Hello,

We sell breakfast appliances under our own label and need a cordless electric kettle to stand beside our cream 1950s-style toaster: a rounded jug with bright details that lifts off a powered base. We expect to sell 200,000 a year.

It should boil at least 1.5 litres at a time, and a full kettle must boil from 20 °C within six minutes. It runs on 230 V from earthed CEE 7 sockets and must draw less than 10 A, as many kitchens share a circuit. Either hand should be able to set the jug down facing any way. It must switch itself off at the boil, when lifted and when empty, and show clearly that it is on.

Our shelf allows 280 mm of height and 240 mm from handle to spout. Empty, with base and cord, it should weigh no more than 1.2 kg. It must stand on a draining board sloping 10 degrees, and an empty kettle must not tip when one finger switches it on. The lid should come off with a pull of 10 to 20 N, wet or dry. People want to see how much water is inside without opening it. The cord must reach a socket 0.6 m away, with somewhere to put the spare.

Expect hard water, wet worktops and four boils a day for five years without a leak. It has to pass EN 60335-2-15.

It must leave our works, packed, for under 14 euros. We have presses, moulding machines, welding, a paint line, machining and assembly. Around us are die casters, platers, glassworks, rubber moulders, wire and tube benders, metal spinners and the usual makers of electrical components.

Regards,
Purchasing, kitchen range

## Design

**What six minutes and ten amps leave**

I set the full mark at 1.7 L, so that 1.5 L isn't the brim. Heating that by 80 K takes 1.7 × 4186 × 80 = 569 kJ. At 1500 W this is 380 s before any loss, which is too slow; at 2300 W the current reaches 10 A. I take 2000 W: 8.7 A, and 285 s for the water alone. With the metal and the losses I estimate 320 s.

A full jug weighs up to 26 N, and that is the handle's load.

**A pear that fits the shelf**

A straight jug as narrow as a handy lid, 92 mm, would need about 260 mm of depth for 1.7 L. A straight one 166 mm wide needs only 80 mm, but its handle would stand 136 mm from the axis, and with 30 mm of spout the width would be 249 mm. A 130 mm drum fits, but a 110 mm heating disc leaves 10 mm around it for a steam passage and a welded rim, and it isn't the rounded shape asked for. So the jug is 166 mm wide at the waist and 92 mm at the top, curving outward and then inward. The broad foot gives room for the heater and keeps the water low.

A moulded plastic jug would be cheaper, but its hot metal floor would need a rubber seal directly over live parts, for five years in hard water. With a steel jug I can weld the floor in. I use stainless 304 of 0.6 mm, about 320 g for the shell. At 1 mm it would gain some 210 g and put the kettle over 1.2 kg. The double curve rules out a rolled and seamed sheet, and 200,000 a year pays for draw tools. The wall opens steadily toward the waist, so the punch can withdraw. Holes are pierced after drawing.

The floor is sunk 7 mm below its rim, which takes about 0.13 L. The full mark then lies 145 mm above the table, and hot water reaches 151 mm. The spout hole begins at 161 mm. With a flat floor at rim height the hot water would stand level with the hole.

**Heat through a thin floor**

An element in the water gathers scale and needs seals. I put a bought aluminium-sheathed ring under the floor instead. Brazed straight to the steel, its 9 mm track would pass about 91 W/cm², with 34 K across the 0.6 mm sheet. A 110 mm aluminium spreader, 2.5 mm thick, brings the mean to 21 W/cm² and 8 K. Plate, spreader and element are brazed in one pass, after the studs are welded to the bare plate; the spreader's 7 mm holes pass over the control's three studs.

**Switching off, and any way round**

A keyed plug under the jug would fail the "facing any way" request, so I buy a 360 degree control and its matching base connector, both rated 13 A. Buying an approved pair also saves developing and approving a switch of our own. The control brings the steam switch, lift-off release and two dry-boil thermostats, placed 27 mm from the axis, near the element.

The steam switch needs steam at the bottom of the jug. A 7 mm stainless tube, welded through the floor, runs from under the shoulder at 200 mm, 55 mm above the full mark, down to a silicone boot on the control. The boot seals steam only, never water. The lever is clear polycarbonate with an amber lamp behind it.

**Holding 26 N on thin sheet**

The weight acts near the jug's axis, 48 mm from an upper fixing, so a handle held only there would put 26 N × 48 mm, or 1.2 N·m, into one spot of 0.6 mm steel. With a second fixing 111 mm lower this becomes a push and a pull of less than 20 N. That the welds in this thin sheet bear it for five years of daily lifting is still to be proved by a fatigue test. Bolts through the wall could leak, so I weld on two headed 5 mm rods, one design for both ends. Two hollow polypropylene halves clamp their flattened eyes. The grip is 19 mm thick and stands about 35 mm off the wall.

**Lid, spout and gauge**

A polished steel rim, rolled through the mouth, gives the lid a 79 mm bore. The lid is a steel cap rolled round a polypropylene liner, with a melamine loop. Its silicone seal is 80.6 mm across when free and grips by friction. A latch would hold more evenly, but adds pieces and cost.

The spout is a drawn steel cone, welded over its hole. A snap-in filter stands behind it.

The gauge is a polypropylene pane with a silicone gasket inside the shell. An outer frame, ultrasonically welded to the pane, keeps the gasket squeezed by 0.5 mm. Behind the handle the lower fixing would stop it at about 0.9 L, so it sits on the side opposite the badge. There its slot reaches down to 67 mm above the table, just over the floor's rim, and shows the water from about 0.3 L up.

**Keeping the wet side apart**

Flame-retardant polypropylene encloses the live parts in cover and base. Pads hold the jug 1 mm off the deck so that steam can leave. The cover has three 5 mm drains over a channel in the deck, and the base has ten 4 mm drains. A ring channel underneath takes about 0.2 m of the 0.75 m cord.

The price decides the bright parts: waist trim, base trim, ferrules and badge are chrome-plated mouldings, and only rim, spout and lid cap are polished steel.

**Order of assembly**

Spout, brackets and the finished floor with its steam tube are welded to the shell, which is leak-tested and painted. Then come rim, gauge, earth tag, boot, control, waist trim, lever and bottom cover. Ferrules slip over the brackets before the handle halves close on them; badge and filter follow. The base is built upward from the housing: feet, connector, cord and clamp, trim, deck. The lid is built on its liner: cap, loop, screws from below, then the seal.

**Check against the request**

- Capacity: met, 1.7 L at the mark and 1.89 L to the spout hole.
- Boiling within 360 s: about 320 s estimated; to be tested.
- Current: met, 8.7 A, or 9.1 A with an element 5% over its rating, against 10 A; the cord is rated 10 A.
- Any direction: met by the 360 degree connector.
- Switching off at the boil and on lifting: provided by the control; to be tested.
- Switching off dry: to be tested. I estimate up to 211 °C at the control's body. Nylon melts near 220 °C, which is too thin a margin, so I order the control approved with a body of tracking-resistant polyphthalamide, which melts near 300 °C. About 0.3 mm of scale would also bring the thermostats close to tripping with water inside; the polyphthalamide leaves room to set them higher, once tested. Hard water stays an open point until that setting and a descaling interval are worked out.
- Showing that it is on: the lever glows; to be judged on a sample.
- Size: met, 247.5 mm high and 215 mm wide, against 280 and 240 mm.
- Mass: met, 1.05 kg against 1.2 kg.
- Slope of 10 degrees: the feet support it to 47.8 mm from the axis, and with the centre of gravity near 100 mm that gives about 25 degrees, a little less toward the handle. To be tested.
- One-finger switching: the switch needs 4 N, and I estimate that an empty kettle tips at about 7 N. To be tested.
- Lid pull of 10 to 20 N: missed. I estimate 5 to 7 N cold and wet, and 34 to 53 N clean and dry. Friction alone varies too much; the seal needs samples. The lid must have a latch after all, sprung to let go between 10 and 20 N, with the seal eased to a light touch. The latch's spring, the edge it catches and the seal's new lip have to be worked out, and both tested wet and dry.
- Visible level: met from about 0.3 L up, with marks from 0.5 L. The floor's welded rim leaves the gauge no room lower down; whether that is low enough I have yet to ask the buyer.
- Cord: not yet shown: clamp and cores take about 0.12 m of the 0.75 m, which leaves about 0.63 m beyond the base. That is only 30 mm to spare, so the cord's length tolerance must be agreed with its maker and the reach measured. There is storage for 0.2 m.
- Five years without a leak: to be tested. The gauge is the weak spot, since its gasket has about 250 mm to keep tight, its weld bears the gasket's squeeze for life and polypropylene creeps. How much squeeze is left after 7,300 boils has to be worked out before release, and the gauge needs a leak test of its own, as it goes in after the shell's. The step that melts into the frame is 0.2 mm wide, so pane and frame must be moulded true to each other over their whole length. The brackets' flat heads stand up to 0.44 mm off the curved shell, so the welding fixture must press the sheet against them.
- Wet worktops and EN 60335-2-15: to be tested.
- Price: not costed, so the 14 euros are not shown; parts, work and packing must be added up before release. The plated mouldings, the shared bracket and the bought control serve it; the latch and the polyphthalamide add to it.

The model below still has the friction lid. I won't release it before that is changed.

design.py (build123d, millimetres) builds the pieces and their assembly, and ends with product, the parts list, where each made piece names the folder of its shop programs. Its other words: bodies: what moves as one, the first standing still; joins: how the copies of a body hold; joints: a tree, each at 0 in the pose drawn; holds_by: the pair that keeps a setting, or hand, or load; lifts_off: kept on by its weight, or free to be pulled out; loose: taken away before the rest moves; flexible: thin and springy; stops: copies that meet at the end of a range; cables: drawn only; order: each copy with the way it comes from, and how far; show: about six seconds of the product at work; bends: pressed aside as the other moves; carries: the load of its use; yearly: how many are made in a year; spec: the ratings, loads, sizes and flows of such a product; turn: leaves its place by turning. Part 1 of 2:

FILE: design.py
"""Cordless pear-shaped electric kettle, 1.7 L, 2000 W."""
from functools import cache
from math import copysign, cos, radians, sin, tan

from build123d import *


# Lines are corners (r, z, radius); the round pieces stand on the kettle's axis at their own height.
DRAFT = 1
WALL = 2
PILOT, CLEAR, BOSS, WELL = 2.4, 3.3, 6.5, 6.4  # for 3 mm thread-forming screws

# Vessel
SHELL_T, WAIST_R, WAIST_Z, TOP_Z, MOUTH_R = 0.6, 83, 54, 207, 40.4
SHELL = [(WAIST_R, WAIST_Z, 0), (WAIST_R, 102, 210), (48.9, 185, 120), (46, TOP_Z, 3), (0, TOP_Z, 0)]
RIM_T, RIM_Z, RIM_R, CURL = 0.5, 208.5, 39.5, 0.9
RIM = [(45.6, TOP_Z - SHELL_T, 0), (45.6, RIM_Z, 1.5)]
RIM_CRIMP = [(RIM_R, RIM_Z, 1.5), (RIM_R, TOP_Z - SHELL_T - RIM_T, CURL), (MOUTH_R + 1.5, TOP_Z - SHELL_T - RIM_T, 0)]
SPOUT_APEX, SPOUT_RISE, SPOUT_TAPER, SPOUT_TIP, SPOUT_LONG, WELD_GAP = (110, 0, 206), 30, 15, 29, 74, 0.08
SPOUT_BLEND, SPOUT_FLANGE, SPOUT_FLANGE_DROP = 2, 42, 1.3
SPOUT_LIP = [(60, 194.5), (76, 189), (90, 180)]
POUR_Z, POUR_D, KEY_D, NOTCH_D = 174, 28, 3, 3.4  # hole behind the spout, with a notch for the filter's key
FILTER_D, FILTER_DEEP, FILTER_WALL, FILTER_FOOT, FILTER_BORE, MESH_T = 36, 8, 1.4, 1.6, 21, 0.3
HOOK_R, HOOK_Z, HOOK_W, BARB = POUR_D / 2 - 0.1, 0.9, 5, 0.6
GAUGE_Z, GAUGE_L, GAUGE_PROUD = 122, 110, 1  # the water gauge opposite the badge; its flange ends just over the floor's rim
GAUGE_W, GAUGE_LAP, GAUGE_WALL, FLANGE_DEEP, FLANGE_LIP = 13, 3, 2, 1.5, 1
GASKET_T, GASKET_W, SQUEEZE, BULGE = 2, 1.6, 0.5, 0.5  # 40 Shore A; its groove in the pane's flange leaves it room to bulge each way
SPIGOT_T, SPIGOT_DEEP, SHEAR, LEAD_IN = 1, 1.1, 0.2, 0.8  # the frame's spigot in the shell's slot, and its shear joint on the pane
LEVELS = (77.7, 89.8, 102.5, 116, 131, 145)  # ticks at 0.5, 0.75, 1, 1.25, 1.5 and 1.7 L
BADGE_Z, BADGE_L, BADGE_H, BADGE_T, BADGE_BORDER, BADGE_SUNK = 74.5, 42, 11, 2, 1.2, 0.5
BOND_T = 0.5  # a pocket in the badge's back keeps the adhesive that thick

# Handle
HANDLE_D, HANDLE_WALL, HANDLE_Z = 19, 2.5, (193.5, 82.5)
HANDLE = [(-56, 195, 0), (-95.5, 196.5, 40), (-127.5, 100.5, 38), (-87, 81.5, 0)]
FERRULE_D, FERRULE_SHOWS, FERRULE_SUNK, FERRULE_SKEW, FERRULE_MITRE = 15, 16, 2, 4.5, 12
FERRULE_WALL, GATE_R, GATE_ROOM = 1.2, 7.1, 1  # wall, gate, and the pocket for its vestige in the handle's socket
ROD_D, ROD_HEAD, ROD_LEG, ROD_LEAN, ROD_BEND, ROD_FLAT, EYE_END = 5, (11, 1.2), 10, 19, 7.5, 10, 4.5  # the brackets in the ferrules
TONGUE_T, TONGUE_W, ROD_TAPER = 0.4 * ROD_D, 1.96 * ROD_D, 1.2 * ROD_D  # their flattened ends
GRIP_SCREW, HANDLE_SEAT = (-111.5, 148.5), 2.8

# Heater and steam tube
FLOOR_Z, PLATE_T, PLATE_RIM_Z = 53, 0.6, 60
PLATE = [(WAIST_R - SHELL_T, WAIST_Z, 0), (WAIST_R - SHELL_T, PLATE_RIM_Z, 2), (77.5, PLATE_RIM_Z, 2.4), (74, FLOOR_Z, 3), (0, FLOOR_Z, 0)]
PLATE_Z = FLOOR_Z - PLATE_T
SPREADER_D, SPREADER_T, STUD_R, STUDS, STUD_HOLE, EARTH_STUD = 110, 2.5, 34, 3, 7, (-24, 60)
SPREADER_Z = PLATE_Z - SPREADER_T
STUD_L, STUD_FOOT, NUT_H, TAG_T = 12, 1, 4.6, 1.2
ELEMENT_R, ELEMENT_D, ELEMENT_ARC = 47, 8, 296
STEAM_R, STEAM_ANGLE, STEAM_D, STEAM_WALL, STEAM_LEAN, STEAM_BEND = 64, 157.5, 7, 0.5, 10, 40
STEAM_Z, STEAM_TOUCH, STEAM_TOP = 45, 194.6, 200  # its foot, where it lies against the neck, and its mouth under the shoulder
STEAM_HOLE, SEAT_D, SEAT_Z, DUCT_D, DUCT_Z = STEAM_D + 0.1, 10, 49.5, 13.5, (29, 33)  # the control's steam chamber ends inside the cover's duct

# Control and connector
PIN_R, NEUTRAL_R, EARTH_R, RING_T, SOCKET_R, SOCKET_Z, PIN_Z, EARTH_Z = 1, 8.5, 15.9, 0.8, 19, 38, 25.5, 25
PILLAR_R, PILLAR_Z, EAR_T, TAB_R, TAB_Z = 27, 28, 1, 30, 41
BIMETAL_Y, BIMETAL_D = 27, 16  # the dry-boil bimetals open at 135 C, and lie close to the element
PIVOT, THROW, ARM_END, ARM_W, ARM_H = (-61, 0, 45), 7, -75, 13, 8
LAMP_AT, LAMP_RISE = (-70, 0, 31), 45  # it shines up into the lever's ribs
STEM_W, STEM_H, STEM_L, STEM_CATCH, PRONG = 9, 5, 12, 8.5, 2.5

# Bottom of the jug
LEVER_TIP, LEVER_W, LEVER_H, LEVER_LIP, LEVER_DECK = -108, 16, 5, 1.8, 2.5
LEVER_TOP = PIVOT[2] + STEM_H / 2
COVER_Z, SEAM_Z, LEDGE_Z = 22, 52.5, WAIST_Z - 0.1
COVER = [(0, COVER_Z, 0), (73.3, COVER_Z, 14), (82.7, 39.5, 40), (WAIST_R, SEAM_Z, 0)]
WINDOW_W, WINDOW_Z = LEVER_W + 1, (39.5, LEVER_TOP + 0.4)  # the cover's sill and the trim's spigot take a hard push off the lever's stem
WAIST_TRIM = [(78.6, WINDOW_Z[1], 0), (80.1, WINDOW_Z[1], 0), (80.2, SEAM_Z, 0), (86.2, SEAM_Z, 0.8), (86.1, 57, 1.2), (WAIST_R + 0.25, 57, 0), (WAIST_R + 0.2, LEDGE_Z, 0), (78.4, LEDGE_Z, 0)]  # ledge and spigot
PAD_R, PADS, VENTS, COVER_DRAIN_D = 60.5, 8, 3, 5

# Lid
CAP_T, CAP_R, CAP_Z, CAP_HOLE, CAP_HEM = 0.5, 44.7, 219, 8.5, 1.7
DOME = [(CAP_R, RIM_Z + 1.7, CURL), (32, 215.3, 80), (19, CAP_Z, 4), (0, CAP_Z, 0)]
CAP_EDGE = [(CAP_R - CAP_HEM, RIM_Z + 0.1, 0), (CAP_R, RIM_Z + 0.1, CURL)]
LOOP_D, LOOP_FOOT_R, LOOP_FOOT_H = 7, 18.5, 5
LOOP = [(-12, CAP_Z), (-17, 227), (-19, 233), (-15, 239), (-5, 243), (6, 244), (15, 241), (17, 234), (15, 227.5), (12, CAP_Z)]
LID_SCREW_X, LOOP_BOSS, LINER_T, LID_BOSS_Z = 13.5, 7.5, 1.6, 212.2
FLANGE_R, LIP_R, LIP_Z = CAP_R - CAP_HEM - 0.3, CAP_R - CURL, CAP_EDGE[0][1] + CAP_T
LINER_Z, GROOVE_R, GROOVE_Z, BAND_R, BAND_Z = 197, 32.8, 199, 35, 202
# The seal, of 60 Shore A, enters on a long ramp and grips the rim's bore with a land that folds upright, so it can't lock; it is drawn free
SEAL_R, SEAL_RIB, SEAL_CREST = BAND_R - 0.4, GROOVE_R + 0.2, RIM_R + 0.8
SEAL = [(SEAL_RIB, GROOVE_Z, 0), (37.2, GROOVE_Z, 0), (38.7, 202.3, 0), (SEAL_CREST - 0.2, 205.7, 0), (SEAL_CREST, 206.8, 0), (39.9, 207.3, 0), (38.4, 207.3, 0), (36.8, 202.8, 0), (36.1, 202.8, 0), (36, RIM_Z, 0),
        (SEAL_R, RIM_Z, 0), (SEAL_R, BAND_Z - 0.4, 0), (SEAL_RIB, BAND_Z - 1.1, 0)]

# Base
BASE_Z, BASE_TOP, DECK_Z, DECK_R = 2, 18.5, 21, 64
STORE_R, STORE_Z, SECOND_EXIT = (40, 49), 11, 105  # channel for spare cord; its two exits are well out of line, so that the dish doesn't fold along them
HOUSING = [(0, BASE_Z, 0), (STORE_R[0], BASE_Z, 0), (STORE_R[0] + 0.3, STORE_Z, 0), (STORE_R[1] - 0.3, STORE_Z, 0), (STORE_R[1], BASE_Z, 0), (59.5, BASE_Z, 0), (69.8, BASE_TOP, 0)]
BASE_TRIM = [(62, 17.3, 0), (66.3, 17.3, 0), (67, BASE_TOP, 0), (71.3, BASE_TOP, 0.8), (71.2, 22, 1.5), (DECK_R + 0.6, DECK_Z, 0), (DECK_R + 0.6, DECK_Z - WALL, 0), (62, DECK_Z - WALL, 0)]  # ledge and spigot
FOOT_R, FOOT_D, FOOT_STEM, SKID = 54, 9, 3.6, (14, -54)
FEET, FIRST_FOOT = 5, 270
DECK_SCREW_R, DRAIN_R, DRAIN_D = sum(STORE_R) / 2, 30, 4
CHANNEL_R, CHANNEL_W, CHANNEL_DEEP = DECK_SCREW_R + 2.5, 5, 0.6  # leads spills to the deck's drains, and clears the bottom cover's gate
CORD_D, CLAMP_X, CLAMP_Y = 7.2, 32, 8
COLLAR_R, COLLAR_Z = (16.1, 17.7), (17, 23.5)  # a kerb on the deck, and under it a drip lip in the connector's gutter
SUMP_R, SUMP_Z = (18.4, 20), 8  # the wall that keeps the connector's drains from the wiring

# The control's matching base connector
POST_R, POST_Z, POST_TOP, POST_EAR, GUTTER_R, GUTTER_Z = 15.75, 10, 36.5, 25, (19, 20.5), 14.5
TERMINAL_PLAY, CHUTE_D = 0.3, 2.4  # hole and slot are too narrow for a 3 mm test pin
LEAF_T, LEAF_W, LEAF_Z, SPADE_R, CONTACT_H = 0.5, 4.8, 11.25, 28, 0.8  # 4.8 x 0.5 spade ends
# With the jug off, the live and neutral contacts rise 3, to 8 under the post's top. The earth leaf is a ramp that meets its ring
# first; all three push the jug away, so the base stays down. They are drawn as pressed
TIP_Z = PIN_Z - CONTACT_H - LEAF_T / 2
MAINS_LEAF = [(SPADE_R, LEAF_Z), (10, LEAF_Z), (10, 20), (2.5, TIP_Z), (-2, TIP_Z)]
EARTH_LEAF = [(SPADE_R, LEAF_Z), (10.9, LEAF_Z), (10.9, 33.5), (12.3, 33.5), (15.7, 24.3)]
POLES = [Rot(0, 0, 135), Rot(0, 0, -45) * Pos(0, 1 - NEUTRAL_R), Rot(0, 0, 45)]  # live, neutral, earth

UP = (Align.CENTER, Align.CENTER, Align.MIN)
DOWN = (Align.CENTER, Align.CENTER, Align.MAX)
OVER = Rot(180, 0, 0)
SEAM = Rot(0, 0, -45)  # turns the seam edge of the vessel's round faces clear of its holes


def polar(r, angle, z=0):
    return (r * cos(radians(angle)), r * sin(radians(angle)), z)


def beside(line, gap):
    """The same line of corners, moved to its left."""
    points = [Vector(u, v) for u, v, _ in line]
    normals = [Vector(a.Y - b.Y, b.X - a.X).normalized() for a, b in zip(points, points[1:])]
    moved = []
    for p, (_, _, radius), a, b in zip(points, line, normals[:1] + normals, normals + normals[-1:]):
        q = p + (a + b) * gap / (1 + a.dot(b))
        moved.append((q.X, q.Y, radius and max(radius - gap * copysign(1, a.cross(b).Z), 0)))
    return moved


def wall(line, thick):
    return line + beside(line, thick)[::-1]


def section(corners):
    with BuildSketch() as face:
        with BuildLine():
            FilletPolyline([c[:2] for c in corners], radius=[c[2] for c in corners], close=True)
        make_face()
    return face.sketch


def turned(corners):
    with BuildPart() as body:
        with BuildSketch(Plane.YZ):
            add(section(corners))
        revolve(axis=Axis.Z)
    return body.part


def filled(line, z=None):
    """The solid that a line from or to the axis encloses, closed at the height z."""
    r, end, _ = max(line[0], line[-1])
    closing = [(0, end, 0)] if z is None else [(0, z, 0), (r, z, 0)]
    return turned(line + (closing if line[-1][0] < line[0][0] else closing[::-1]))


def post(d, height, mode=Mode.ADD):
    """A drafted boss or well, d across at its tip; it hangs if the height is negative."""
    root = d / 2 + abs(height) * tan(radians(DRAFT))
    radii = (root, d / 2) if height > 0 else (d / 2, root)
    return Cone(*radii, abs(height), align=UP if height > 0 else DOWN, mode=mode)


@cache
def vessel(gap=0):
    """All that lies inside the shell's outer face, or a face that far inside it."""
    return SEAM * filled(beside(SHELL, gap))


def layer(outer, inner):
    """What lies between two depths under the shell's outer face."""
    return vessel(outer) - vessel(inner)


def meets(axis, gap=0):
    """Point and normal where a line passes through the shell on the spout's side."""
    return max(vessel(gap).find_intersection_points(axis), key=lambda hit: hit[0].X)


def on_shell(z, angle, toward=1):
    """A plane on the shell's outer face: z along the normal, x up the wall or (toward = -1) down it."""
    point, normal = meets(Axis((0, 0, z), (1, 0, 0)))
    return Rot(0, 0, angle) * Plane(point, normal.cross(Vector(0, toward, 0)), normal).location


POUR, BADGE = on_shell(POUR_Z, 0), on_shell(BADGE_Z, -90)
MOUNTS = [on_shell(HANDLE_Z[0], 180, -1), on_shell(HANDLE_Z[1], 180)]
SPOUT_AXIS = Pos(SPOUT_APEX) * Rot(0, 90 - SPOUT_RISE, 0)
KEY = (0, POUR_D / 2)
STEAM = Rot(0, 0, STEAM_ANGLE) * Pos(STEAM_R, 0)
TONGUE = Pos(ROD_BEND, 0, ROD_LEG) * Rot(0, ROD_LEAN, 0) * Pos(-ROD_BEND, 0, ROD_TAPER)  # where a bracket's flat begins
EYES = [(mount * TONGUE * Pos(0, 0, ROD_FLAT - EYE_END)).position for mount in MOUNTS]
HANDLE_SCREWS = [*EYES, Vector(GRIP_SCREW[0], 0, GRIP_SCREW[1])]


def gauge(grow, draft=0):
    """The gauge's outline, or one that much larger, drawn out through the wall opposite the badge."""
    with BuildPart() as slot:
        with BuildSketch(Plane.XZ.offset(-40)), Locations((0, GAUGE_Z)):
            SlotOverall(GAUGE_L + 2 * grow, GAUGE_W + 2 * grow, rotation=90)
        extrude(amount=-50, taper=draft)
    return slot.part


def make_shell():
    with BuildPart() as shell:
        add(SEAM * turned(wall(SHELL, SHELL_T)))
        with Locations((0, 0, TOP_Z)):
            Cylinder(MOUTH_R, 4, mode=Mode.SUBTRACT)
        with Locations(POUR):
            Cylinder(POUR_D / 2, 12, mode=Mode.SUBTRACT)
            with Locations(KEY):
                Cylinder(NOTCH_D / 2, 12, mode=Mode.SUBTRACT)
        add(gauge(SPIGOT_T), mode=Mode.SUBTRACT)
    return shell.part


GAUGE_SEAT, PANE, GASKET_IN = SHELL_T + GASKET_T - SQUEEZE, -0.15, SPIGOT_T + 0.3
GASKET_OUT = GASKET_IN + GASKET_W
PANE_LAP = GASKET_OUT + BULGE + FLANGE_LIP


def make_gauge_window():
    """A pane that passes through the slot from inside; its flange holds the gasket in a groove."""
    with BuildPart() as window:
        add(gauge(PANE) & layer(-GAUGE_PROUD, GAUGE_SEAT + GAUGE_WALL))
        add(gauge(PANE + SHEAR) & layer(LEAD_IN - GAUGE_PROUD, GAUGE_SEAT + GAUGE_WALL))  # this step melts into the frame
        add(gauge(PANE_LAP) & layer(FLANGE_DEEP, GAUGE_SEAT + GAUGE_WALL))
        add((gauge(GASKET_OUT + BULGE) - gauge(GASKET_IN - BULGE)) & layer(SHELL_T, GAUGE_SEAT), mode=Mode.SUBTRACT)
        add(gauge(PANE - GAUGE_WALL, DRAFT / 2) & vessel(GAUGE_WALL - GAUGE_PROUD), mode=Mode.SUBTRACT)
        with BuildPart(mode=Mode.PRIVATE) as ticks, Locations([(0, WAIST_R, z) for z in LEVELS]):
            Box(GAUGE_W - 5, WAIST_R, 1)
        add(ticks.part - vessel(0.3 - GAUGE_PROUD), mode=Mode.SUBTRACT)
    return window.part


def make_gauge_frame(melted=SHEAR):
    """Welded down over the pane's step while the gasket is held squeezed; the room under its spigot takes the flash.
    It is drawn as welded; it is moulded with a straight bore, melted = 0."""
    with BuildPart() as frame:
        add(gauge(GAUGE_LAP) & layer(-GAUGE_PROUD, 0))
        add(gauge(PANE + SPIGOT_T) & layer(0, SPIGOT_DEEP))
        add(gauge(PANE), mode=Mode.SUBTRACT)
        add(gauge(PANE + melted) & layer(LEAD_IN - GAUGE_PROUD, GAUGE_SEAT), mode=Mode.SUBTRACT)
    return frame.part


def make_gauge_gasket():
    return (gauge(GASKET_OUT) - gauge(GASKET_IN)) & layer(SHELL_T, SHELL_T + GASKET_T)


def make_mouth_rim(edge=RIM_CRIMP):
    """A ring on the shell's shoulder, rolled through the mouth and under its edge."""
    return turned(wall(RIM + edge, RIM_T))


def spout_form(gap=0):
    """All that lies inside the spout's outer face, or a face that far inside it: a cone blended into a flange on the shell."""
    apex, root = gap / sin(radians(SPOUT_TAPER)), vessel(gap - SHELL_T - WELD_GAP)
    with BuildPart() as form:
        add(root & SPOUT_AXIS * Cylinder(SPOUT_FLANGE / 2 + 6, SPOUT_LONG + 8, align=DOWN, mode=Mode.PRIVATE))
        add(SPOUT_AXIS * filled([(0, -SPOUT_TIP - gap, 0), ((SPOUT_TIP + gap - apex) * tan(radians(SPOUT_TAPER)), -SPOUT_TIP - gap, 2.5 - gap), ((SPOUT_LONG - apex) * tan(radians(SPOUT_TAPER)), -SPOUT_LONG, 0)]))
        fillet(form.edges(Select.NEW), SPOUT_BLEND + gap)
    return SPOUT_AXIS.inverse() * form.part


def make_spout():
    """Its axis is z, with the cone's apex at the origin; the flange is trimmed round, and the lip from the side."""
    with BuildPart() as spout:
        add(spout_form())
        add(spout_form(SHELL_T), mode=Mode.SUBTRACT)
        with Locations((SPOUT_FLANGE_DROP, 0, 0)):
            Cylinder(SPOUT_FLANGE / 2, SPOUT_LONG, align=DOWN, mode=Mode.INTERSECT)
        with BuildSketch(Plane(SPOUT_AXIS.inverse() * Plane.XZ.location)):
            with BuildLine():
                ThreePointArc(*SPOUT_LIP)
                Polyline(SPOUT_LIP[0], (SPOUT_LIP[0][0], TOP_Z), (SPOUT_APEX[0], TOP_Z), (SPOUT_APEX[0], SPOUT_LIP[-1][1]), SPOUT_LIP[-1])
            make_face()
        extrude(amount=POUR_D, both=True, mode=Mode.SUBTRACT)
    return spout.part


def behind_spout(shape, gap):
    """As much of a shape at the spout hole as lies that far inside the shell's outer face."""
    return POUR.inverse() * (POUR * shape & vessel(gap))


def filter_windows():
    """The room between the filter's four legs and under its barbs, open to the back."""
    with BuildPart() as windows:
        with BuildSketch(Plane.XY.offset(-FILTER_DEEP)):
            Circle(FILTER_D / 2 + 2)
            Circle(FILTER_BORE / 2 + 2, mode=Mode.SUBTRACT)
            Rectangle(2 * FILTER_D, HOOK_W + 4, mode=Mode.SUBTRACT)
            Rectangle(KEY_D + 1, 2 * FILTER_D, mode=Mode.SUBTRACT)
        add(behind_spout(extrude(amount=FILTER_DEEP, taper=DRAFT, mode=Mode.PRIVATE), SHELL_T + FILTER_FOOT))
        with BuildSketch(Plane.XZ):
            Polygon((HOOK_R - 0.2, -FILTER_DEEP), (HOOK_R + 1.4, -FILTER_DEEP), (HOOK_R + 1, HOOK_Z + 0.9), (HOOK_R, HOOK_Z - 0.1), align=None)
            mirror(about=Plane.YZ)
        extrude(amount=HOOK_W / 2, both=True)
    return windows.part


def make_filter_frame():
    """A keyed cage over the spout hole, open down to its foot ring; two hooks catch the hole's outer edge, and let go at a firm pull."""
    r, bore, floor = FILTER_D / 2, FILTER_BORE / 2, FILTER_WALL - FILTER_DEEP
    cup = turned([(bore, -FILTER_DEEP, 0), (r, -FILTER_DEEP, 0), (r - 0.15, 2, 0), (r - FILTER_WALL + 0.1, 2, 0), (r - FILTER_WALL - 0.05, floor, 0), (bore, floor, 0)])
    with BuildPart() as frame:
        add(behind_spout(cup, SHELL_T))
        with Locations((0, 0, -FILTER_DEEP)):
            Box(FILTER_BORE + 1, FILTER_WALL, FILTER_WALL, align=UP)
        with Locations((*KEY, floor)):
            post(KEY_D - 0.2, 2 - floor)
        with BuildSketch(Plane.XZ):
            Polygon((HOOK_R - 1.8, floor), (HOOK_R + BARB, floor), (HOOK_R + BARB, HOOK_Z + 0.8), (HOOK_R - 0.4, 3.5), (HOOK_R - 1.3, 3.5), align=None)
            mirror(about=Plane.YZ)
        extrude(amount=HOOK_W / 2, both=True)
        add(filter_windows(), mode=Mode.SUBTRACT)
    return frame.part


def make_filter_mesh():
    """A cap over the whole cage."""
    r = FILTER_D / 2
    with BuildPart() as mesh:  # the weave is drawn coarse
        add(behind_spout(turned(wall([(r, 2, 0), (r, -FILTER_DEEP, 0), (0, -FILTER_DEEP, 0)], MESH_T)), SHELL_T + 0.3))
        with BuildSketch(Plane.XY.offset(-FILTER_DEEP)):
            with Locations([p for p in GridLocations(3, 3, 10, 10) if p.position.length < r - 3]):
                Rectangle(2, 2)
        extrude(amount=-MESH_T, mode=Mode.SUBTRACT)
        with Locations((0, 0, 0.6 - FILTER_DEEP)), PolarLocations(r, 36):
            Box(2, 2, 2.6, align=UP, mode=Mode.SUBTRACT)
    return mesh.part


def waist(gap):
    """The shell's round under the badge, or one that much larger."""
    with BuildPart() as barrel, Locations((0, 0, -WAIST_R)):
        Cylinder(WAIST_R + gap, 80, rotation=(0, 90, 0))
    return barrel.part

def make_badge():
    with BuildPart() as badge:
        with BuildSketch(Plane.XY.offset(-3)):
            RectangleRounded(BADGE_H, BADGE_L, 2)
        extrude(amount=6, taper=DRAFT)
        add(waist(BADGE_T), mode=Mode.INTERSECT)
        add(waist(0.05), mode=Mode.SUBTRACT)
        with BuildSketch(Plane.XY.offset(3)):
            RectangleRounded(BADGE_H - 2 * BADGE_BORDER, BADGE_L - 2 * BADGE_BORDER, 1)
        field = extrude(amount=-6, taper=DRAFT, mode=Mode.PRIVATE)
        add(field - waist(BADGE_T - BADGE_SUNK), mode=Mode.SUBTRACT)
        with BuildSketch(Plane.XY.offset(-3)):
            RectangleRounded(BADGE_H - 2 * BADGE_BORDER, BADGE_L - 2 * BADGE_BORDER, 1)
        pocket = extrude(amount=6, taper=DRAFT, mode=Mode.PRIVATE)
        add(pocket & waist(BOND_T), mode=Mode.SUBTRACT)
    return badge.part


SKEW = Rot(0, FERRULE_SKEW, 0)


def ferrule_end(length):
    return SKEW * Pos(0, 0, length) * Rot(0, -FERRULE_MITRE, 0)


def wedge(lean):
    """All that lies below z = 0, its top creased along x to give the handle's end faces their draft."""
    rise = 20 * tan(radians(lean))
    with BuildPart() as block:
        with BuildSketch(Plane.YZ):
            Polygon((-20, -25), (20, -25), (20, rise), (0, 0), (-20, rise), align=None)
        extrude(amount=20, both=True)
    return block.part

def make_handle_bracket():
    """A headed rod that is welded to the shell; the handle's halves clamp its flattened eye."""
    with BuildPart() as bracket:
        with BuildLine(Plane.XZ) as path:
            Line((0, 0), (0, ROD_LEG))
            CenterArc((ROD_BEND, ROD_LEG), ROD_BEND, 180, -ROD_LEAN)
        with BuildSketch():
            Circle(ROD_D / 2)
        sweep(path=path.line)
        Cylinder(ROD_HEAD[0] / 2, ROD_HEAD[1], align=UP)
        with BuildSketch(Plane(TONGUE).offset(-ROD_TAPER)):
            Circle(ROD_D / 2)
        with BuildSketch(Plane(TONGUE)):
            Rectangle(TONGUE_W, TONGUE_T)
        loft()
        with Locations(TONGUE):
            Box(TONGUE_W, TONGUE_T, ROD_FLAT, align=UP)
        with Locations(TONGUE * Pos(0, 0, ROD_FLAT - EYE_END)):
            Cylinder(CLEAR / 2, ROD_D, rotation=(90, 0, 0), mode=Mode.SUBTRACT)
    return bracket.part


FERRULE_TOP = SKEW.inverse() * ferrule_end(FERRULE_SHOWS + FERRULE_SUNK)


def ferrule(mount):
    """A sleeve about z, trapped between the shell and the handle's socket; its foot is shaped to the shell."""
    r, bore = FERRULE_D / 2, FERRULE_D / 2 - FERRULE_WALL
    with BuildPart() as sleeve:
        add(turned([(bore - 0.15, -2, 0), (r + 0.2, -2, 0), (r - 0.05, 22, 0), (bore + 0.1, 22, 0)]))
        split(bisect_by=Plane(FERRULE_TOP), keep=Keep.BOTTOM)
        add((mount * SKEW).inverse() * vessel(), mode=Mode.SUBTRACT)
    return sleeve.part


def make_upper_ferrule():
    return ferrule(MOUNTS[0])


def make_lower_ferrule():
    return ferrule(MOUNTS[1])


@cache
def grip(d, start):
    """A rod along the handle's line, ending that far from the shell."""
    with BuildPart() as rod:
        with BuildLine(Plane.XZ) as path:
            FilletPolyline([c[:2] for c in HANDLE], radius=[c[2] for c in HANDLE[1:-1]])
        with BuildSketch(Plane(path.line @ 0, (0, 1, 0), path.line % 0)):
            Circle(d / 2)
        sweep(path=path.line)
        with Locations([mount * ferrule_end(start) for mount in MOUNTS]):
            add(wedge(DRAFT), mode=Mode.SUBTRACT)
    return rod.part


def handle_half(side):
    """The half at +y (1) or -y (-1): sockets for the ferrules, slots for the brackets, and three bosses."""
    with BuildPart() as half:
        add(grip(HANDLE_D, FERRULE_SHOWS))
        add(grip(HANDLE_D - 2 * HANDLE_WALL, FERRULE_SHOWS + FERRULE_SUNK + WALL), mode=Mode.SUBTRACT)
        split(bisect_by=Plane.ZX, keep=Keep.TOP if side > 0 else Keep.BOTTOM)
        with BuildPart(mode=Mode.PRIVATE) as bosses:
            with Locations([Pos(p) * Pos(0, side * HANDLE_D / 2, 0) * Rot(90 * side, 0, 0) for p in HANDLE_SCREWS]):
                post(WELL + 2.6 if side > 0 else BOSS, HANDLE_D / 2)
        add(bosses.part & grip(HANDLE_D - 1, FERRULE_SHOWS))
        for mount in MOUNTS:
            socket = SKEW * Cylinder(FERRULE_D / 2 + 0.1, 3 * FERRULE_SHOWS, mode=Mode.PRIVATE)
            add(mount * (socket & ferrule_end(FERRULE_SHOWS + FERRULE_SUNK + 0.25) * wedge(-DRAFT)), mode=Mode.SUBTRACT)
            with Locations(mount * SKEW * FERRULE_TOP * Pos(GATE_R, 0)):
                Box(2 * GATE_ROOM, 3 * GATE_ROOM, 2 * GATE_ROOM, mode=Mode.SUBTRACT)
            with Locations(mount * TONGUE):
                Box(TONGUE_W + 1, TONGUE_T, 2 * ROD_FLAT + 1, mode=Mode.SUBTRACT)
                with Locations((0, 0, 0.2)):
                    Box(TONGUE_W + 1, ROD_D - 1, ROD_TAPER, align=DOWN, mode=Mode.SUBTRACT)
        with Locations([Pos(p) * Rot(-90 * side, 0, 0) for p in HANDLE_SCREWS]):
            post(CLEAR if side > 0 else PILOT - 0.1, 7.8, Mode.SUBTRACT)
            if side > 0:
                with Locations((0, 0, HANDLE_D / 2 + 1)):
                    post(WELL, HANDLE_SEAT - HANDLE_D / 2 - 1, Mode.SUBTRACT)
    return half.part


def make_handle_front():
    return handle_half(-1)


def make_handle_back():
    return handle_half(1)


def make_heater_plate():
    with BuildPart() as plate:
        add(turned(wall(PLATE, PLATE_T)))
        with Locations(STEAM * Pos(0, 0, FLOOR_Z)):
            Cylinder(STEAM_HOLE / 2, 4, mode=Mode.SUBTRACT)
    return plate.part


def make_heat_spreader():
    with BuildPart() as spreader:
        with BuildSketch():
            Circle(SPREADER_D / 2)
            with PolarLocations(STUD_R, STUDS):
                Circle(STUD_HOLE / 2, mode=Mode.SUBTRACT)
        extrude(amount=SPREADER_T)
    return spreader.part


def steam_legs():
    """The upright and the leaning straight of the steam tube."""
    lean = radians(STEAM_LEAN)
    neck = meets(Axis((0, 0, STEAM_TOUCH), (1, 0, 0)), SHELL_T + STEAM_D / 2 + 0.02)[0].X
    knee, setback = STEAM_TOUCH - (STEAM_R - neck) / tan(lean), STEAM_BEND * tan(lean / 2)
    return round(knee - STEAM_Z - setback, 1), round((STEAM_TOP - knee) / cos(lean) - setback, 1)


def make_steam_tube():
    upright, leaning = steam_legs()
    with BuildPart() as tube:
        with BuildLine(Plane.XZ) as path:
            Line((0, 0), (0, upright))
            bend = CenterArc((-STEAM_BEND, upright), STEAM_BEND, 0, STEAM_LEAN)
            PolarLine(bend @ 1, leaning, 90 + STEAM_LEAN)
        with BuildSketch():
            Circle(STEAM_D / 2)
            Circle(STEAM_D / 2 - STEAM_WALL, mode=Mode.SUBTRACT)
        sweep(path=path.line)
    return tube.part


def make_steam_grommet():
    """A boot on the steam tube's foot, squeezed in the control's seat; its flange lies on the seat at z = 0."""
    bore, r, low, high = STEAM_D / 2 - 0.15, SEAT_D / 2 + 0.15, STEAM_Z + 0.5 - SEAT_Z, PLATE_Z - SEAT_Z - 0.5
    return turned([(bore, low, 0), (r - 0.8, low, 0), (r, low + 1.5, 0), (r, 0, 0), (r + 1, 0, 0), (r + 1, high, 0), (bore + 0.6, high, 0), (bore, high - 1, 0)])


def make_waist_trim():
    return turned(WAIST_TRIM)


def lever_window():
    """Open to the cover's rim, so that the cover comes off past the lever."""
    with BuildPart() as window:
        with BuildSketch(Plane.XY.offset(WINDOW_Z[0])), Locations((-WAIST_R, 0)):
            Rectangle(16, WINDOW_W)
        extrude(amount=SEAM_Z - WINDOW_Z[0], taper=-DRAFT)
    return window.part


def make_bottom_cover():
    with BuildPart() as cover:
        add(turned(wall(COVER, WALL)))
        split(bisect_by=Plane.XY.offset(SEAM_Z), keep=Keep.BOTTOM)
        duct = turned([(DUCT_D / 2 + 0.1, COVER_Z, 0), (DUCT_D / 2 + 1.9, COVER_Z, 0), (DUCT_D / 2 + 1.7, DUCT_Z[1], 0), (DUCT_D / 2 + 0.3, DUCT_Z[1], 0)])
        add(STEAM * duct & filled(beside(COVER, WALL / 2)))  # leads steam and drips to the vents, past all wiring
        with Locations((0, 0, COVER_Z + WALL)):
            post(2 * SOCKET_R + 3.5, 2.5)
            with PolarLocations(PILLAR_R, 3, 60):
                post(WELL + 2.6, PILLAR_Z - COVER_Z - WALL)
        with Locations((0, 0, COVER_Z)):
            with PolarLocations(PAD_R, PADS):
                post(6, DECK_Z - COVER_Z)  # pads leave a gap for the steam
            post(2 * SOCKET_R + 0.4, 5, Mode.SUBTRACT)
            with PolarLocations(PILLAR_R, 3, 60):
                post(WELL, PILLAR_Z - COVER_Z - WALL, Mode.SUBTRACT)
                Cylinder(CLEAR / 2, 8, align=UP, mode=Mode.SUBTRACT)
        with BuildSketch(Plane.XY.offset(COVER_Z)):
            with PolarLocations(CHANNEL_R, 3, 60):
                Circle(COVER_DRAIN_D / 2)  # drains, over the deck's channel and away from the element's pins
            with Locations(STEAM * Pos(-0.5, 0)), GridLocations(0, 3.5, 1, VENTS):
                SlotOverall(9, 2)
        extrude(amount=WALL + 1, mode=Mode.SUBTRACT)
        add(lever_window(), mode=Mode.SUBTRACT)
    return cover.part


def make_lever():
    """From the trip arm's end, the top face at z = 0: a ribbed paddle and a stem of two barbed prongs."""
    long, y = ARM_END - LEVER_TIP, STEM_W / 2
    with BuildPart() as lever:
        with BuildSketch() as plan:
            with Locations((-long / 2, 0)):
                Rectangle(long, LEVER_W)
            fillet(plan.vertices().group_by(Axis.X)[0], 6)
        extrude(amount=-LEVER_H, taper=DRAFT)
        with BuildSketch(Plane.XZ):
            add(section([(1, 0, 0), (-long - 0.5, 0, 0), (-long - 0.5, -1.5, 0), (-long + 5, -LEVER_H - 0.1, 12), (1, -LEVER_H - 0.1, 0)]))
        extrude(amount=LEVER_W, both=True, mode=Mode.INTERSECT)
        with BuildSketch(Plane.XY.offset(-LEVER_H)):
            with Locations((-long / 2, 0)), GridLocations(0, (LEVER_W - WALL) / 2, 1, 2):
                SlotOverall(long - 5, (LEVER_W - 3 * WALL) / 2)
        extrude(amount=LEVER_H - LEVER_DECK, taper=DRAFT, mode=Mode.SUBTRACT)
        with BuildSketch():
            with Locations((-long + 3, 0)):
                SlotOverall(LEVER_W - 5, 4, rotation=90)
        extrude(amount=LEVER_LIP, taper=20)  # finger ridge
        with BuildSketch():
            Polygon((-1, 0), (0.5, 0), (0.5, y - PRONG), (STEM_L, y - PRONG), (STEM_L, y - 0.6), (STEM_CATCH + 0.6, y + BARB), (STEM_CATCH, y + BARB), (STEM_CATCH, y), (-1, y), align=None)
            mirror(about=Plane.XZ)
        extrude(amount=STEM_H, dir=(0, 0, -1), taper=0.5)
    return lever.part


def make_lid_cap(edge=CAP_EDGE):
    """A dome whose edge is rolled round the liner's lip."""
    with BuildPart() as cap:
        add(turned(wall(edge + DOME, CAP_T)))
        with Locations((0, 0, CAP_Z)), GridLocations(2 * LID_SCREW_X, 0, 2, 1):
            Cylinder(CAP_HOLE / 2, 4, mode=Mode.SUBTRACT)
    return cap.part


def make_lid_loop():
    with BuildPart() as loop:
        with BuildLine(Plane.XZ) as path:
            Spline(LOOP)
        with BuildSketch(Plane(path.line @ 0, (0, 1, 0), path.line % 0)):
            Circle(LOOP_D / 2)
        sweep(path=path.line)
        split(bisect_by=Plane.XY.offset(CAP_Z + 0.5))
        add(turned([(0, CAP_Z, 0), (LOOP_FOOT_R, CAP_Z, 0), (LOOP_FOOT_R, CAP_Z + 2.8, 1.5), (8, CAP_Z + LOOP_FOOT_H - 0.2, 60), (0, CAP_Z + LOOP_FOOT_H, 0)]))
        with Locations((0, 0, CAP_Z)), GridLocations(2 * LID_SCREW_X, 0, 2, 1):
            post(LOOP_BOSS, LID_BOSS_Z - CAP_Z)
            with Locations((0, 0, 1.8)):
                Cylinder(PILOT / 2 + 0.1, 10, align=DOWN, mode=Mode.SUBTRACT)
    return loop.part


def make_lid_liner():
    """A closed dish; the seal hugs a seamless band under the flange."""
    bore, top, floor, bead = BAND_R - LINER_T, RIM_Z + 2.2, LINER_Z + LINER_T, BAND_R - 0.1
    with BuildPart() as liner:
        add(turned([(0, LINER_Z, 0), (bead - 1.1, LINER_Z, 0), (bead, GROOVE_Z - 1, 0), (bead, GROOVE_Z - 0.05, 0), (GROOVE_R, GROOVE_Z, 0), (GROOVE_R, BAND_Z - 1, 0), (BAND_R, BAND_Z, 0), (BAND_R + 0.1, RIM_Z, 0),
                    (FLANGE_R, RIM_Z, 0), (FLANGE_R, LIP_Z, 0), (LIP_R, LIP_Z, 0), (LIP_R, top, 0), (bore + 0.1, top, 0), (bore, BAND_Z + 1, 0), (GROOVE_R - LINER_T + 0.1, BAND_Z, 0), (GROOVE_R - LINER_T, floor, 0.8), (0, floor, 0)]))
        add(filled(beside([(CAP_R, LINER_Z - 1, 0), *DOME], CAP_T)), mode=Mode.INTERSECT)
        with Locations((0, 0, floor)), GridLocations(2 * LID_SCREW_X, 0, 2, 1):
            post(WELL + 2.8, LID_BOSS_Z - floor)
            with Locations((0, 0, -LINER_T)):
                post(WELL, LID_BOSS_Z - LINER_Z - WALL, Mode.SUBTRACT)
            Cylinder(CLEAR / 2, 20, align=UP, mode=Mode.SUBTRACT)
    return liner.part


def make_lid_seal():
    return turned(SEAL)


POST_SCREWS = [(0, POST_EAR), (0, -POST_EAR)]
CLAMP_SCREWS = [(CLAMP_X, CLAMP_Y), (CLAMP_X, -CLAMP_Y)]


def cord_ways(gap=0):
    """The tunnel from the hub to the rim and the one from the store to the rim, or bodies that much larger."""
    half, outer = CORD_D / 2 + 0.3 + gap, STORE_R[1] - 3
    arch = section([(-half - 0.3, 0, 0), (half + 0.3, 0, 0), (half, STORE_Z + gap, 2 + gap), (-half, STORE_Z + gap, 2 + gap)])
    with BuildPart() as ways:
        for angle, start in ((0, outer if gap else STORE_R[0] - 4), (SECOND_EXIT, outer)):
            with BuildSketch(Plane.YZ.rotated((0, 0, angle)).offset(start)):
                add(arch)
            extrude(amount=40)
    return ways.part


def housing_room():
    """The inside of the base, over its floor, cord store and tunnels."""
    inner = beside(HOUSING, WALL)
    return filled(inner, BASE_TOP + 20) - cord_ways(WALL)


def tab_windows():
    with BuildPart() as windows:
        with BuildSketch(Plane.XY.offset(BASE_Z + WALL)):
            with PolarLocations(STORE_R[1] - 1.3, 3, 60):
                Rectangle(2.8, 8.2)
        extrude(amount=STORE_Z, taper=-2)
    return windows.part


def make_base_housing():
    floor = BASE_Z + WALL
    with BuildPart() as housing:
        add(filled(HOUSING))
        add(housing_room(), mode=Mode.SUBTRACT)
        add(cord_ways(), mode=Mode.SUBTRACT)
        add(turned([(SUMP_R[0], floor, 0), (SUMP_R[1], floor, 0), (SUMP_R[1] - 0.1, SUMP_Z, 0), (SUMP_R[0] + 0.1, SUMP_Z, 0)]))
        with Locations((0, 0, floor)), Locations(POST_SCREWS + CLAMP_SCREWS):
            post(BOSS, POST_Z - floor)
            with Locations((0, 0, -0.6)):
                Cylinder(PILOT / 2, 8, align=UP, mode=Mode.SUBTRACT)
        with Locations((*SKID, BASE_Z)):
            post(6, 0.4 - BASE_Z)
        with Locations((0, 0, BASE_Z)):
            with PolarLocations(FOOT_R, FEET, FIRST_FOOT):
                Cylinder(FOOT_STEM / 2, WALL, align=UP, mode=Mode.SUBTRACT)
            with Locations(polar(DRAIN_R, 195), polar(DRAIN_R, 240), *PolarLocations(SUMP_R[0] - 4, 3, 75)):
                Cylinder(DRAIN_D / 2, WALL, align=UP, mode=Mode.SUBTRACT)  # drains, out of line with the connector's chutes
            with PolarLocations(FOOT_R, FEET, FIRST_FOOT + 180 / FEET):
                Cylinder(DRAIN_D / 2, WALL, align=UP, mode=Mode.SUBTRACT)  # drains of the trough round the cord store
        with Locations((0, 0, STORE_Z)), PolarLocations(DECK_SCREW_R, 3, 90):
            Cylinder(CLEAR / 2, WALL, align=UP, mode=Mode.SUBTRACT)
        with Locations((0, 0, BASE_Z)), PolarLocations(STORE_R[1] - 0.8, 3, 60):
            Box(3.6, 8, WALL, align=UP)  # tabs hold the stored cord
        add(tab_windows(), mode=Mode.SUBTRACT)
    return housing.part


def make_base_trim():
    return turned(BASE_TRIM)


def deck_channel():
    inner, outer, floor = CHANNEL_R - CHANNEL_W / 2, CHANNEL_R + CHANNEL_W / 2, DECK_Z - CHANNEL_DEEP
    return turned([(inner, DECK_Z, 0), (inner + CHANNEL_DEEP, floor, 0), (outer - CHANNEL_DEEP, floor, 0), (outer, DECK_Z, 0)])


def make_base_deck():
    under = DECK_Z - WALL
    with BuildPart() as deck:
        with BuildSketch(Plane.XY.offset(under)):
            Circle(DECK_R)
            Circle(COLLAR_R[0] + 1, mode=Mode.SUBTRACT)
            with PolarLocations(CHANNEL_R, 3, 60):
                Circle(1.5, mode=Mode.SUBTRACT)  # drains, over the housing's windows
        extrude(amount=WALL)
        add(deck_channel(), mode=Mode.SUBTRACT)
        (inner, outer), (low, high) = COLLAR_R, COLLAR_Z
        add(turned([(inner + 0.15, low, 0), (outer - 0.1, low, 0), (outer, DECK_Z, 0), (outer - 0.1, high, 0.5), (inner + 0.1, high, 0), (inner, DECK_Z, 0)]))
        with BuildSketch(Plane.XY.offset(under)):
            with PolarLocations(41, 6, 30):
                Rectangle(38, 1.2)
        extrude(amount=-2.5)  # ribs
        with Locations((0, 0, under)), PolarLocations(DECK_SCREW_R, 3, 90):
            post(BOSS, STORE_Z + WALL - under)
            with Locations((0, 0, 0.6)):
                Cylinder(PILOT / 2, 8, align=DOWN, mode=Mode.SUBTRACT)
    return deck.part


def make_cord_clamp():
    with BuildPart() as clamp:
        with BuildSketch():
            SlotCenterToCenter(2 * CLAMP_Y, 8, rotation=90)
            with GridLocations(0, 2 * CLAMP_Y, 1, 2):
                Circle(CLEAR / 2, mode=Mode.SUBTRACT)
        extrude(amount=WALL)
        with GridLocations(5, 0, 2, 1):
            Box(1.2, CORD_D + 1, 0.6, align=DOWN)  # teeth
            with Locations((0, 0, WALL)):
                Box(1.2, CORD_D + 2, 2, align=UP)  # ribs
    return clamp.part


def make_foot():
    stem, top = FOOT_STEM / 2, BASE_Z + WALL
    return turned([(0, 0, 0), (FOOT_D / 2 - 0.4, 0, 0), (FOOT_D / 2, BASE_Z, 0), (stem, BASE_Z, 0), (stem, top, 0), (stem + 0.6, top, 0), (stem + 0.6, top + 0.5, 0), (stem - 0.5, top + 2.5, 0), (0, top + 2.5, 0)])


# Bought parts
ELEMENT_Z = SPREADER_Z - (ELEMENT_D - 1) / 2  # its cold pins stay over 2 from the spreader
COLD_PINS = [polar(ELEMENT_R, 180 - side * (ELEMENT_ARC / 2 + 7), ELEMENT_Z - 7) for side in (1, -1)]  # under the spout, far from the steam

def make_element():
    with BuildPart() as element:  # sheath and cold pins as one, without the seals between them
        with BuildSketch(Plane.XZ.rotated((0, 0, 180 - ELEMENT_ARC / 2))):
            with Locations((ELEMENT_R, SPREADER_Z)):
                Trapezoid(ELEMENT_D + 1, ELEMENT_D - 1, 78, rotation=180, align=(Align.CENTER, Align.MIN))  # pressed flat where it is brazed
        revolve(axis=Axis.Z, revolution_arc=ELEMENT_ARC)
        with Locations([Rot(0, 0, 180 + side * (ELEMENT_ARC / 2 + 3)) * Pos(ELEMENT_R, 0, ELEMENT_Z) for side in (1, -1)]):
            Cylinder(1.25, 8, rotation=(90, 0, 0))
        with Locations(COLD_PINS):
            Cylinder(1.5, 8.2, align=UP)
    return element.part


TABS = {"live": 25, "neutral": -25, "earth": 90}
LAMP = Pos(LAMP_AT) * Rot(0, LAMP_RISE - 90, 0)

def make_control():
    x, _, z = PIVOT
    end, stop = ARM_END + 1, z - (x - ARM_END - 1) * tan(radians(THROW)) - ARM_H / 2 / cos(radians(THROW))
    bore, top, roof = EARTH_R + RING_T, SPREADER_Z - EAR_T, z + ARM_H / 2
    with BuildPart() as control:
        add(turned([(bore, EARTH_Z, 0), (SOCKET_R, EARTH_Z, 0), (SOCKET_R, SOCKET_Z - 3, 0), (22, SOCKET_Z - 3, 0), (22, top, 0), (0, top, 0), (0, SOCKET_Z, 0), (bore, SOCKET_Z, 0)]))
        with BuildSketch(Plane.XY.offset(top - 1.5)):  # arms that stand off the hot plate, with a pusher under each bimetal
            SlotCenterToCenter(2 * BIMETAL_Y, 10, rotation=90)
        extrude(amount=-3)
        with Locations((0, 0, top)), GridLocations(0, 2 * BIMETAL_Y, 1, 2):
            Cylinder(1.5, 2, align=DOWN)
        with BuildSketch(Plane.XZ):  # tail: a bridge under the element, and the cheeks, roof and floor round the trip arm
            Polygon((-20, SOCKET_Z - 3), (x - 3, SOCKET_Z - 3), (x - 8, 28), (end + 3, 28), (end, 31.5), (end, roof + 1.5), (x + 5, roof + 1.5), (x + 5, 40), (-20, 40), align=None)
        extrude(amount=10, both=True)
        with BuildSketch(Plane.XZ):
            Polygon((end, stop), (x + 5, stop), (x + 5, roof + 2), (x - 5, roof + 2), (x - 5, roof), (end, roof), align=None)
        extrude(amount=ARM_W / 2 + 0.3, both=True, mode=Mode.SUBTRACT)
        with Locations((x, 9, SOCKET_Z - 3)):
            Box(8, 12, 7, align=(Align.CENTER, Align.MIN, Align.MIN))
        with Locations(STEAM * Pos(0, 0, SEAT_Z)):  # steam chamber; the bimetal in it isn't drawn
            Cylinder(DUCT_D / 2, SEAT_Z - DUCT_Z[0], align=DOWN)
            Cylinder(SEAT_D / 2, SEAT_Z - STEAM_Z + 0.5, align=DOWN, mode=Mode.SUBTRACT)
            Cylinder(STEAM_D / 2 + 0.5, SEAT_Z - DUCT_Z[0], align=DOWN, mode=Mode.SUBTRACT)
        with Locations(PIVOT):
            Cylinder(1.6, 20, rotation=(90, 0, 0), mode=Mode.SUBTRACT)
        with Locations(LAMP):
            Cylinder(2.46, 9, align=UP, mode=Mode.SUBTRACT)
            Cylinder(1.5, 7, align=DOWN, mode=Mode.SUBTRACT)
        with Locations((0, 0, PILLAR_Z)), PolarLocations(PILLAR_R, 3, 60):
            Cylinder(3.5, 14, align=UP)
            with Locations((-4, 0, SOCKET_Z - 3 - PILLAR_Z)):
                Box(6, 3, 7, align=UP)
            Cylinder(PILOT / 2, 10, align=UP, mode=Mode.SUBTRACT)
        with Locations([Rot(0, 0, angle) * Pos(TAB_R, 0, TAB_Z) for angle in TABS.values()]):
            Box(10, 4.8, 0.8, align=(Align.MAX, Align.CENTER, Align.CENTER))
    return control.part


def make_control_plate():
    with BuildPart() as plate:
        with BuildSketch(Plane.XY.offset(SPREADER_Z)):
            Circle(23)
            SlotCenterToCenter(2 * BIMETAL_Y, BIMETAL_D + 5, rotation=90)
            with PolarLocations(STUD_R - 8, 3):
                SlotCenterToCenter(16, 12)
            with PolarLocations(STUD_R, 3):
                Circle(2.25, mode=Mode.SUBTRACT)
            with GridLocations(0, 2 * BIMETAL_Y, 1, 2):
                Circle(BIMETAL_D / 2 + 0.5, mode=Mode.SUBTRACT)
        extrude(amount=-EAR_T)
    return plate.part


def ring(outer, inner, low, high):
    """A terminal ring or pin, its lower edges chamfered."""
    edge = min((outer - inner) / 3, 0.5)
    bore = [(inner, low + edge, 0), (inner + edge, low, 0)] if inner else [(0, low, 0)]
    return turned([*bore, (outer - edge, low, 0), (outer, low + edge, 0), (outer, high, 0), (inner, high, 0)])


def make_trip_arm():
    long = PIVOT[0] - ARM_END
    with BuildPart() as arm:
        with BuildSketch(Plane.XZ):
            Circle(ARM_H / 2)
            Rectangle(long, ARM_H, align=(Align.MAX, Align.CENTER))
        extrude(amount=ARM_W / 2, both=True)
        Cylinder(1.5, 19, rotation=(90, 0, 0))
        with Locations((-long, 0, 0)):  # socket for the lever's stem, with windows for its barbs
            Box(STEM_L + 1, STEM_W + 0.1, STEM_H + 0.1, align=(Align.MIN, Align.CENTER, Align.CENTER), mode=Mode.SUBTRACT)
            with Locations((STEM_CATCH - 0.1, 0, 0)):
                Box(3.6, ARM_W, STEM_H + 0.1, align=(Align.MIN, Align.CENTER, Align.CENTER), mode=Mode.SUBTRACT)
    return arm.part


def make_lamp():
    return turned([(0, 0, 0), (2.5, 0, 0), (2.5, 8.6, 2), (0, 8.6, 0)])


def strip(line):
    """A contact strip, bent along a middle line."""
    corners = [(u, v, 1.4 * LEAF_T if 0 < i < len(line) - 1 else 0) for i, (u, v) in enumerate(line)]
    with BuildPart() as leaf:
        with BuildSketch(Plane.XZ):
            add(section(wall(beside(corners, -LEAF_T / 2), LEAF_T)))
        extrude(amount=LEAF_W / 2, both=True)
    return leaf.part


def make_mains_leaf():
    with BuildPart() as leaf:
        add(strip(MAINS_LEAF))
        with Locations((0, 0, PIN_Z)):
            Cylinder(2, CONTACT_H, align=DOWN)  # silver contact
    return leaf.part


def make_earth_leaf():
    top, tip = (Vector(u, 0, v) for u, v in EARTH_LEAF[-2:])
    with BuildPart() as leaf:
        add(strip(EARTH_LEAF))
        with Locations(Plane(tip, z_dir=top - tip)):
            Cylinder(0.6, 8, align=UP)  # silver contact rib
    return leaf.part


def make_connector_post():
    """Each contact has a room of its own; these, the ring slot and the gutter drain through chutes, clear of the spades."""
    slot = (NEUTRAL_R - RING_T - TERMINAL_PLAY, NEUTRAL_R + TERMINAL_PLAY)
    mains_room = [(-3, POST_Z), (10.7, POST_Z), (10.7, 21), (6.5, 23.2), (4.5, 29), (-3, 29)]
    earth_room = [(10.3, POST_Z), (14.2, POST_Z), (14.2, COLLAR_Z[1]), (EARTH_R, COLLAR_Z[1]), (EARTH_R, POST_TOP - 1.5), (10.3, POST_TOP - 1.5)]
    with BuildPart() as connector:
        add(turned([(0, SUMP_Z, 0), (GUTTER_R[1], SUMP_Z, 0), (GUTTER_R[1], DECK_Z - WALL, 0), (GUTTER_R[0], DECK_Z - WALL, 0), (GUTTER_R[0], GUTTER_Z, 0), (POST_R, GUTTER_Z, 0),
                    (POST_R, POST_TOP, 1.4), (slot[1], POST_TOP, 0), (slot[1], PIN_Z - 0.5, 0), (slot[0], PIN_Z - 0.5, 0), (slot[0], POST_TOP, 0), (0, POST_TOP, 0)]))
        with BuildSketch(Plane.XY.offset(POST_Z)):
            SlotCenterPoint((0, 0), POST_SCREWS[0], 8)
            with Locations(POST_SCREWS):
                Circle(CLEAR / 2, mode=Mode.SUBTRACT)
        extrude(amount=WALL)
        for pole, room in zip(POLES, (mains_room, mains_room, earth_room)):
            with BuildSketch(Plane(pole * Plane.XZ.location)):
                Polygon(*room, align=None)
            extrude(amount=LEAF_W / 2 + 0.2, both=True, mode=Mode.SUBTRACT)
            with Locations(pole * Pos(SPADE_R, 0, LEAF_Z)):
                Box(2 * (SPADE_R - 10.5), LEAF_W, LEAF_T, mode=Mode.SUBTRACT)
            with Locations(pole * Pos(room[0][0] + 2, 0, POST_Z)):
                Cylinder(CHUTE_D / 2, 2 * WALL, mode=Mode.SUBTRACT)
        with Locations((0, 0, POST_TOP)):
            Cylinder(PIN_R + TERMINAL_PLAY, POST_TOP - PIN_Z, align=DOWN, mode=Mode.SUBTRACT)
        with Locations((0, 0, SUMP_Z)):
            with PolarLocations(GUTTER_R[0] - 1.8, 4):
                Cylinder(CHUTE_D / 2, GUTTER_Z - SUMP_Z, align=UP, mode=Mode.SUBTRACT)
            with Locations((0, sum(slot) / 2)):
                Cylinder(CHUTE_D / 2, PIN_Z - SUMP_Z, align=UP, mode=Mode.SUBTRACT)
    return connector.part


def make_screw(d, long):
    head, high = 1.9 * d, 0.83 * d
    with BuildPart() as screw:
        add(turned([(0, -long, 0), (0.1 * d, -long, 0), (d / 2, 0.8 * d - long, 0), (d / 2, 0, 0), (head / 2, 0, 0), (head / 2, 0.6 * high, 0), (head / 3, high, 0), (0, high, 0)]))
        with Locations((0, 0, high)), PolarLocations(0, 2, angular_range=180):
            Box(d, 0.22 * d, high, mode=Mode.SUBTRACT)
    return screw.part


def make_stud():
    return turned([(0, 0, 0), (2.75, 0, 0), (2.75, STUD_FOOT, 0), (1.8, STUD_FOOT, 0), (1.8, 2, 0), (2, 2, 0), (2, STUD_L - 0.4, 0), (1.6, STUD_L, 0), (0, STUD_L, 0)])


def make_nut():
    with BuildPart() as nut:
        with BuildSketch():
            RegularPolygon(3.5, 6, major_radius=False)
        extrude(amount=NUT_H)
        add(turned([(0, 0, 0), (5, 0, 0), (5, 0.8, 0), (3.5, 1.5, 0), (0, 1.5, 0)]))
        Cylinder(2, NUT_H, align=UP, mode=Mode.SUBTRACT)
    return nut.part


def make_earth_tag():
    with BuildPart() as tag:
        with BuildSketch():
            Circle(4)
            Rectangle(12, 3.3, align=(Align.MIN, Align.CENTER))
            Circle(2.15, mode=Mode.SUBTRACT)
        extrude(amount=TAG_T)
        with Locations((10.5, 0, 1.65)):
            Cylinder(1.7, 6, rotation=(0, 90, 0))
    return tag.part


def make_plug():  # CEE 7/7
    with BuildPart() as plug:
        add(turned([(0, 0, 0), (18.4, 0, 0), (18.4, 17.5, 0), (19.75, 17.5, 0), (19.75, 21.5, 0), (9, 38, 0), (6.6, 38, 0), (5, 62, 0), (0, 62, 0)]))
        with GridLocations(36.8, 0, 2, 1):
            Box(5, 5.4, 17.5, align=UP, mode=Mode.SUBTRACT)
        with GridLocations(0, 40.4, 1, 2):
            Box(9, 10, 17.5, align=UP, mode=Mode.SUBTRACT)
        with Locations((0, 10, 0)):
            Cylinder(2.6, 16, align=UP, mode=Mode.SUBTRACT)
    return plug.part


def make_plug_contacts():  # CEE 7/7: pins 4.8, 19 apart, and two earth strips
    with BuildPart() as contacts:
        with GridLocations(19, 0, 2, 1):
            Cylinder(2.4, 19, align=DOWN)
        fillet(contacts.edges().group_by(Axis.Z)[0], 1.7)
        with Locations((0, 0, 1)), GridLocations(0, 31.2, 1, 2):
            Box(5, 0.8, 16.5, align=UP)
    return contacts.part


STUD_PLACES = [Pos(polar(STUD_R, 360 / STUDS * i, PLATE_Z)) * OVER for i in range(STUDS)]
EARTH = Pos(*EARTH_STUD, PLATE_Z) * OVER
TAG = EARTH * Pos(0, 0, STUD_FOOT + NUT_H)  # between the flanges of two nuts
PLUG = Pos(-30, 110, 19.75) * Rot(0, 90, 0)

if __name__ == "__main__":
    screw8, screw10 = make_screw(3, 8), make_screw(3, 10)
    bracket, mains_leaf, foot, stud, nut = make_handle_bracket(), make_mains_leaf(), make_foot(), make_stud(), make_nut()
    bimetal = ring(BIMETAL_D / 2, 0, -EAR_T, 0)
    assembly = Compound(children=[
        Pos() * make_base_housing(),  # Base housing-1
        Pos() * make_base_trim(),  # Base trim-1
        Pos() * make_base_deck(),  # Base deck-1
        Pos() * make_connector_post(),  # Connector post-1
        *[pole * mains_leaf for pole in POLES[:2]],  # Mains leaf
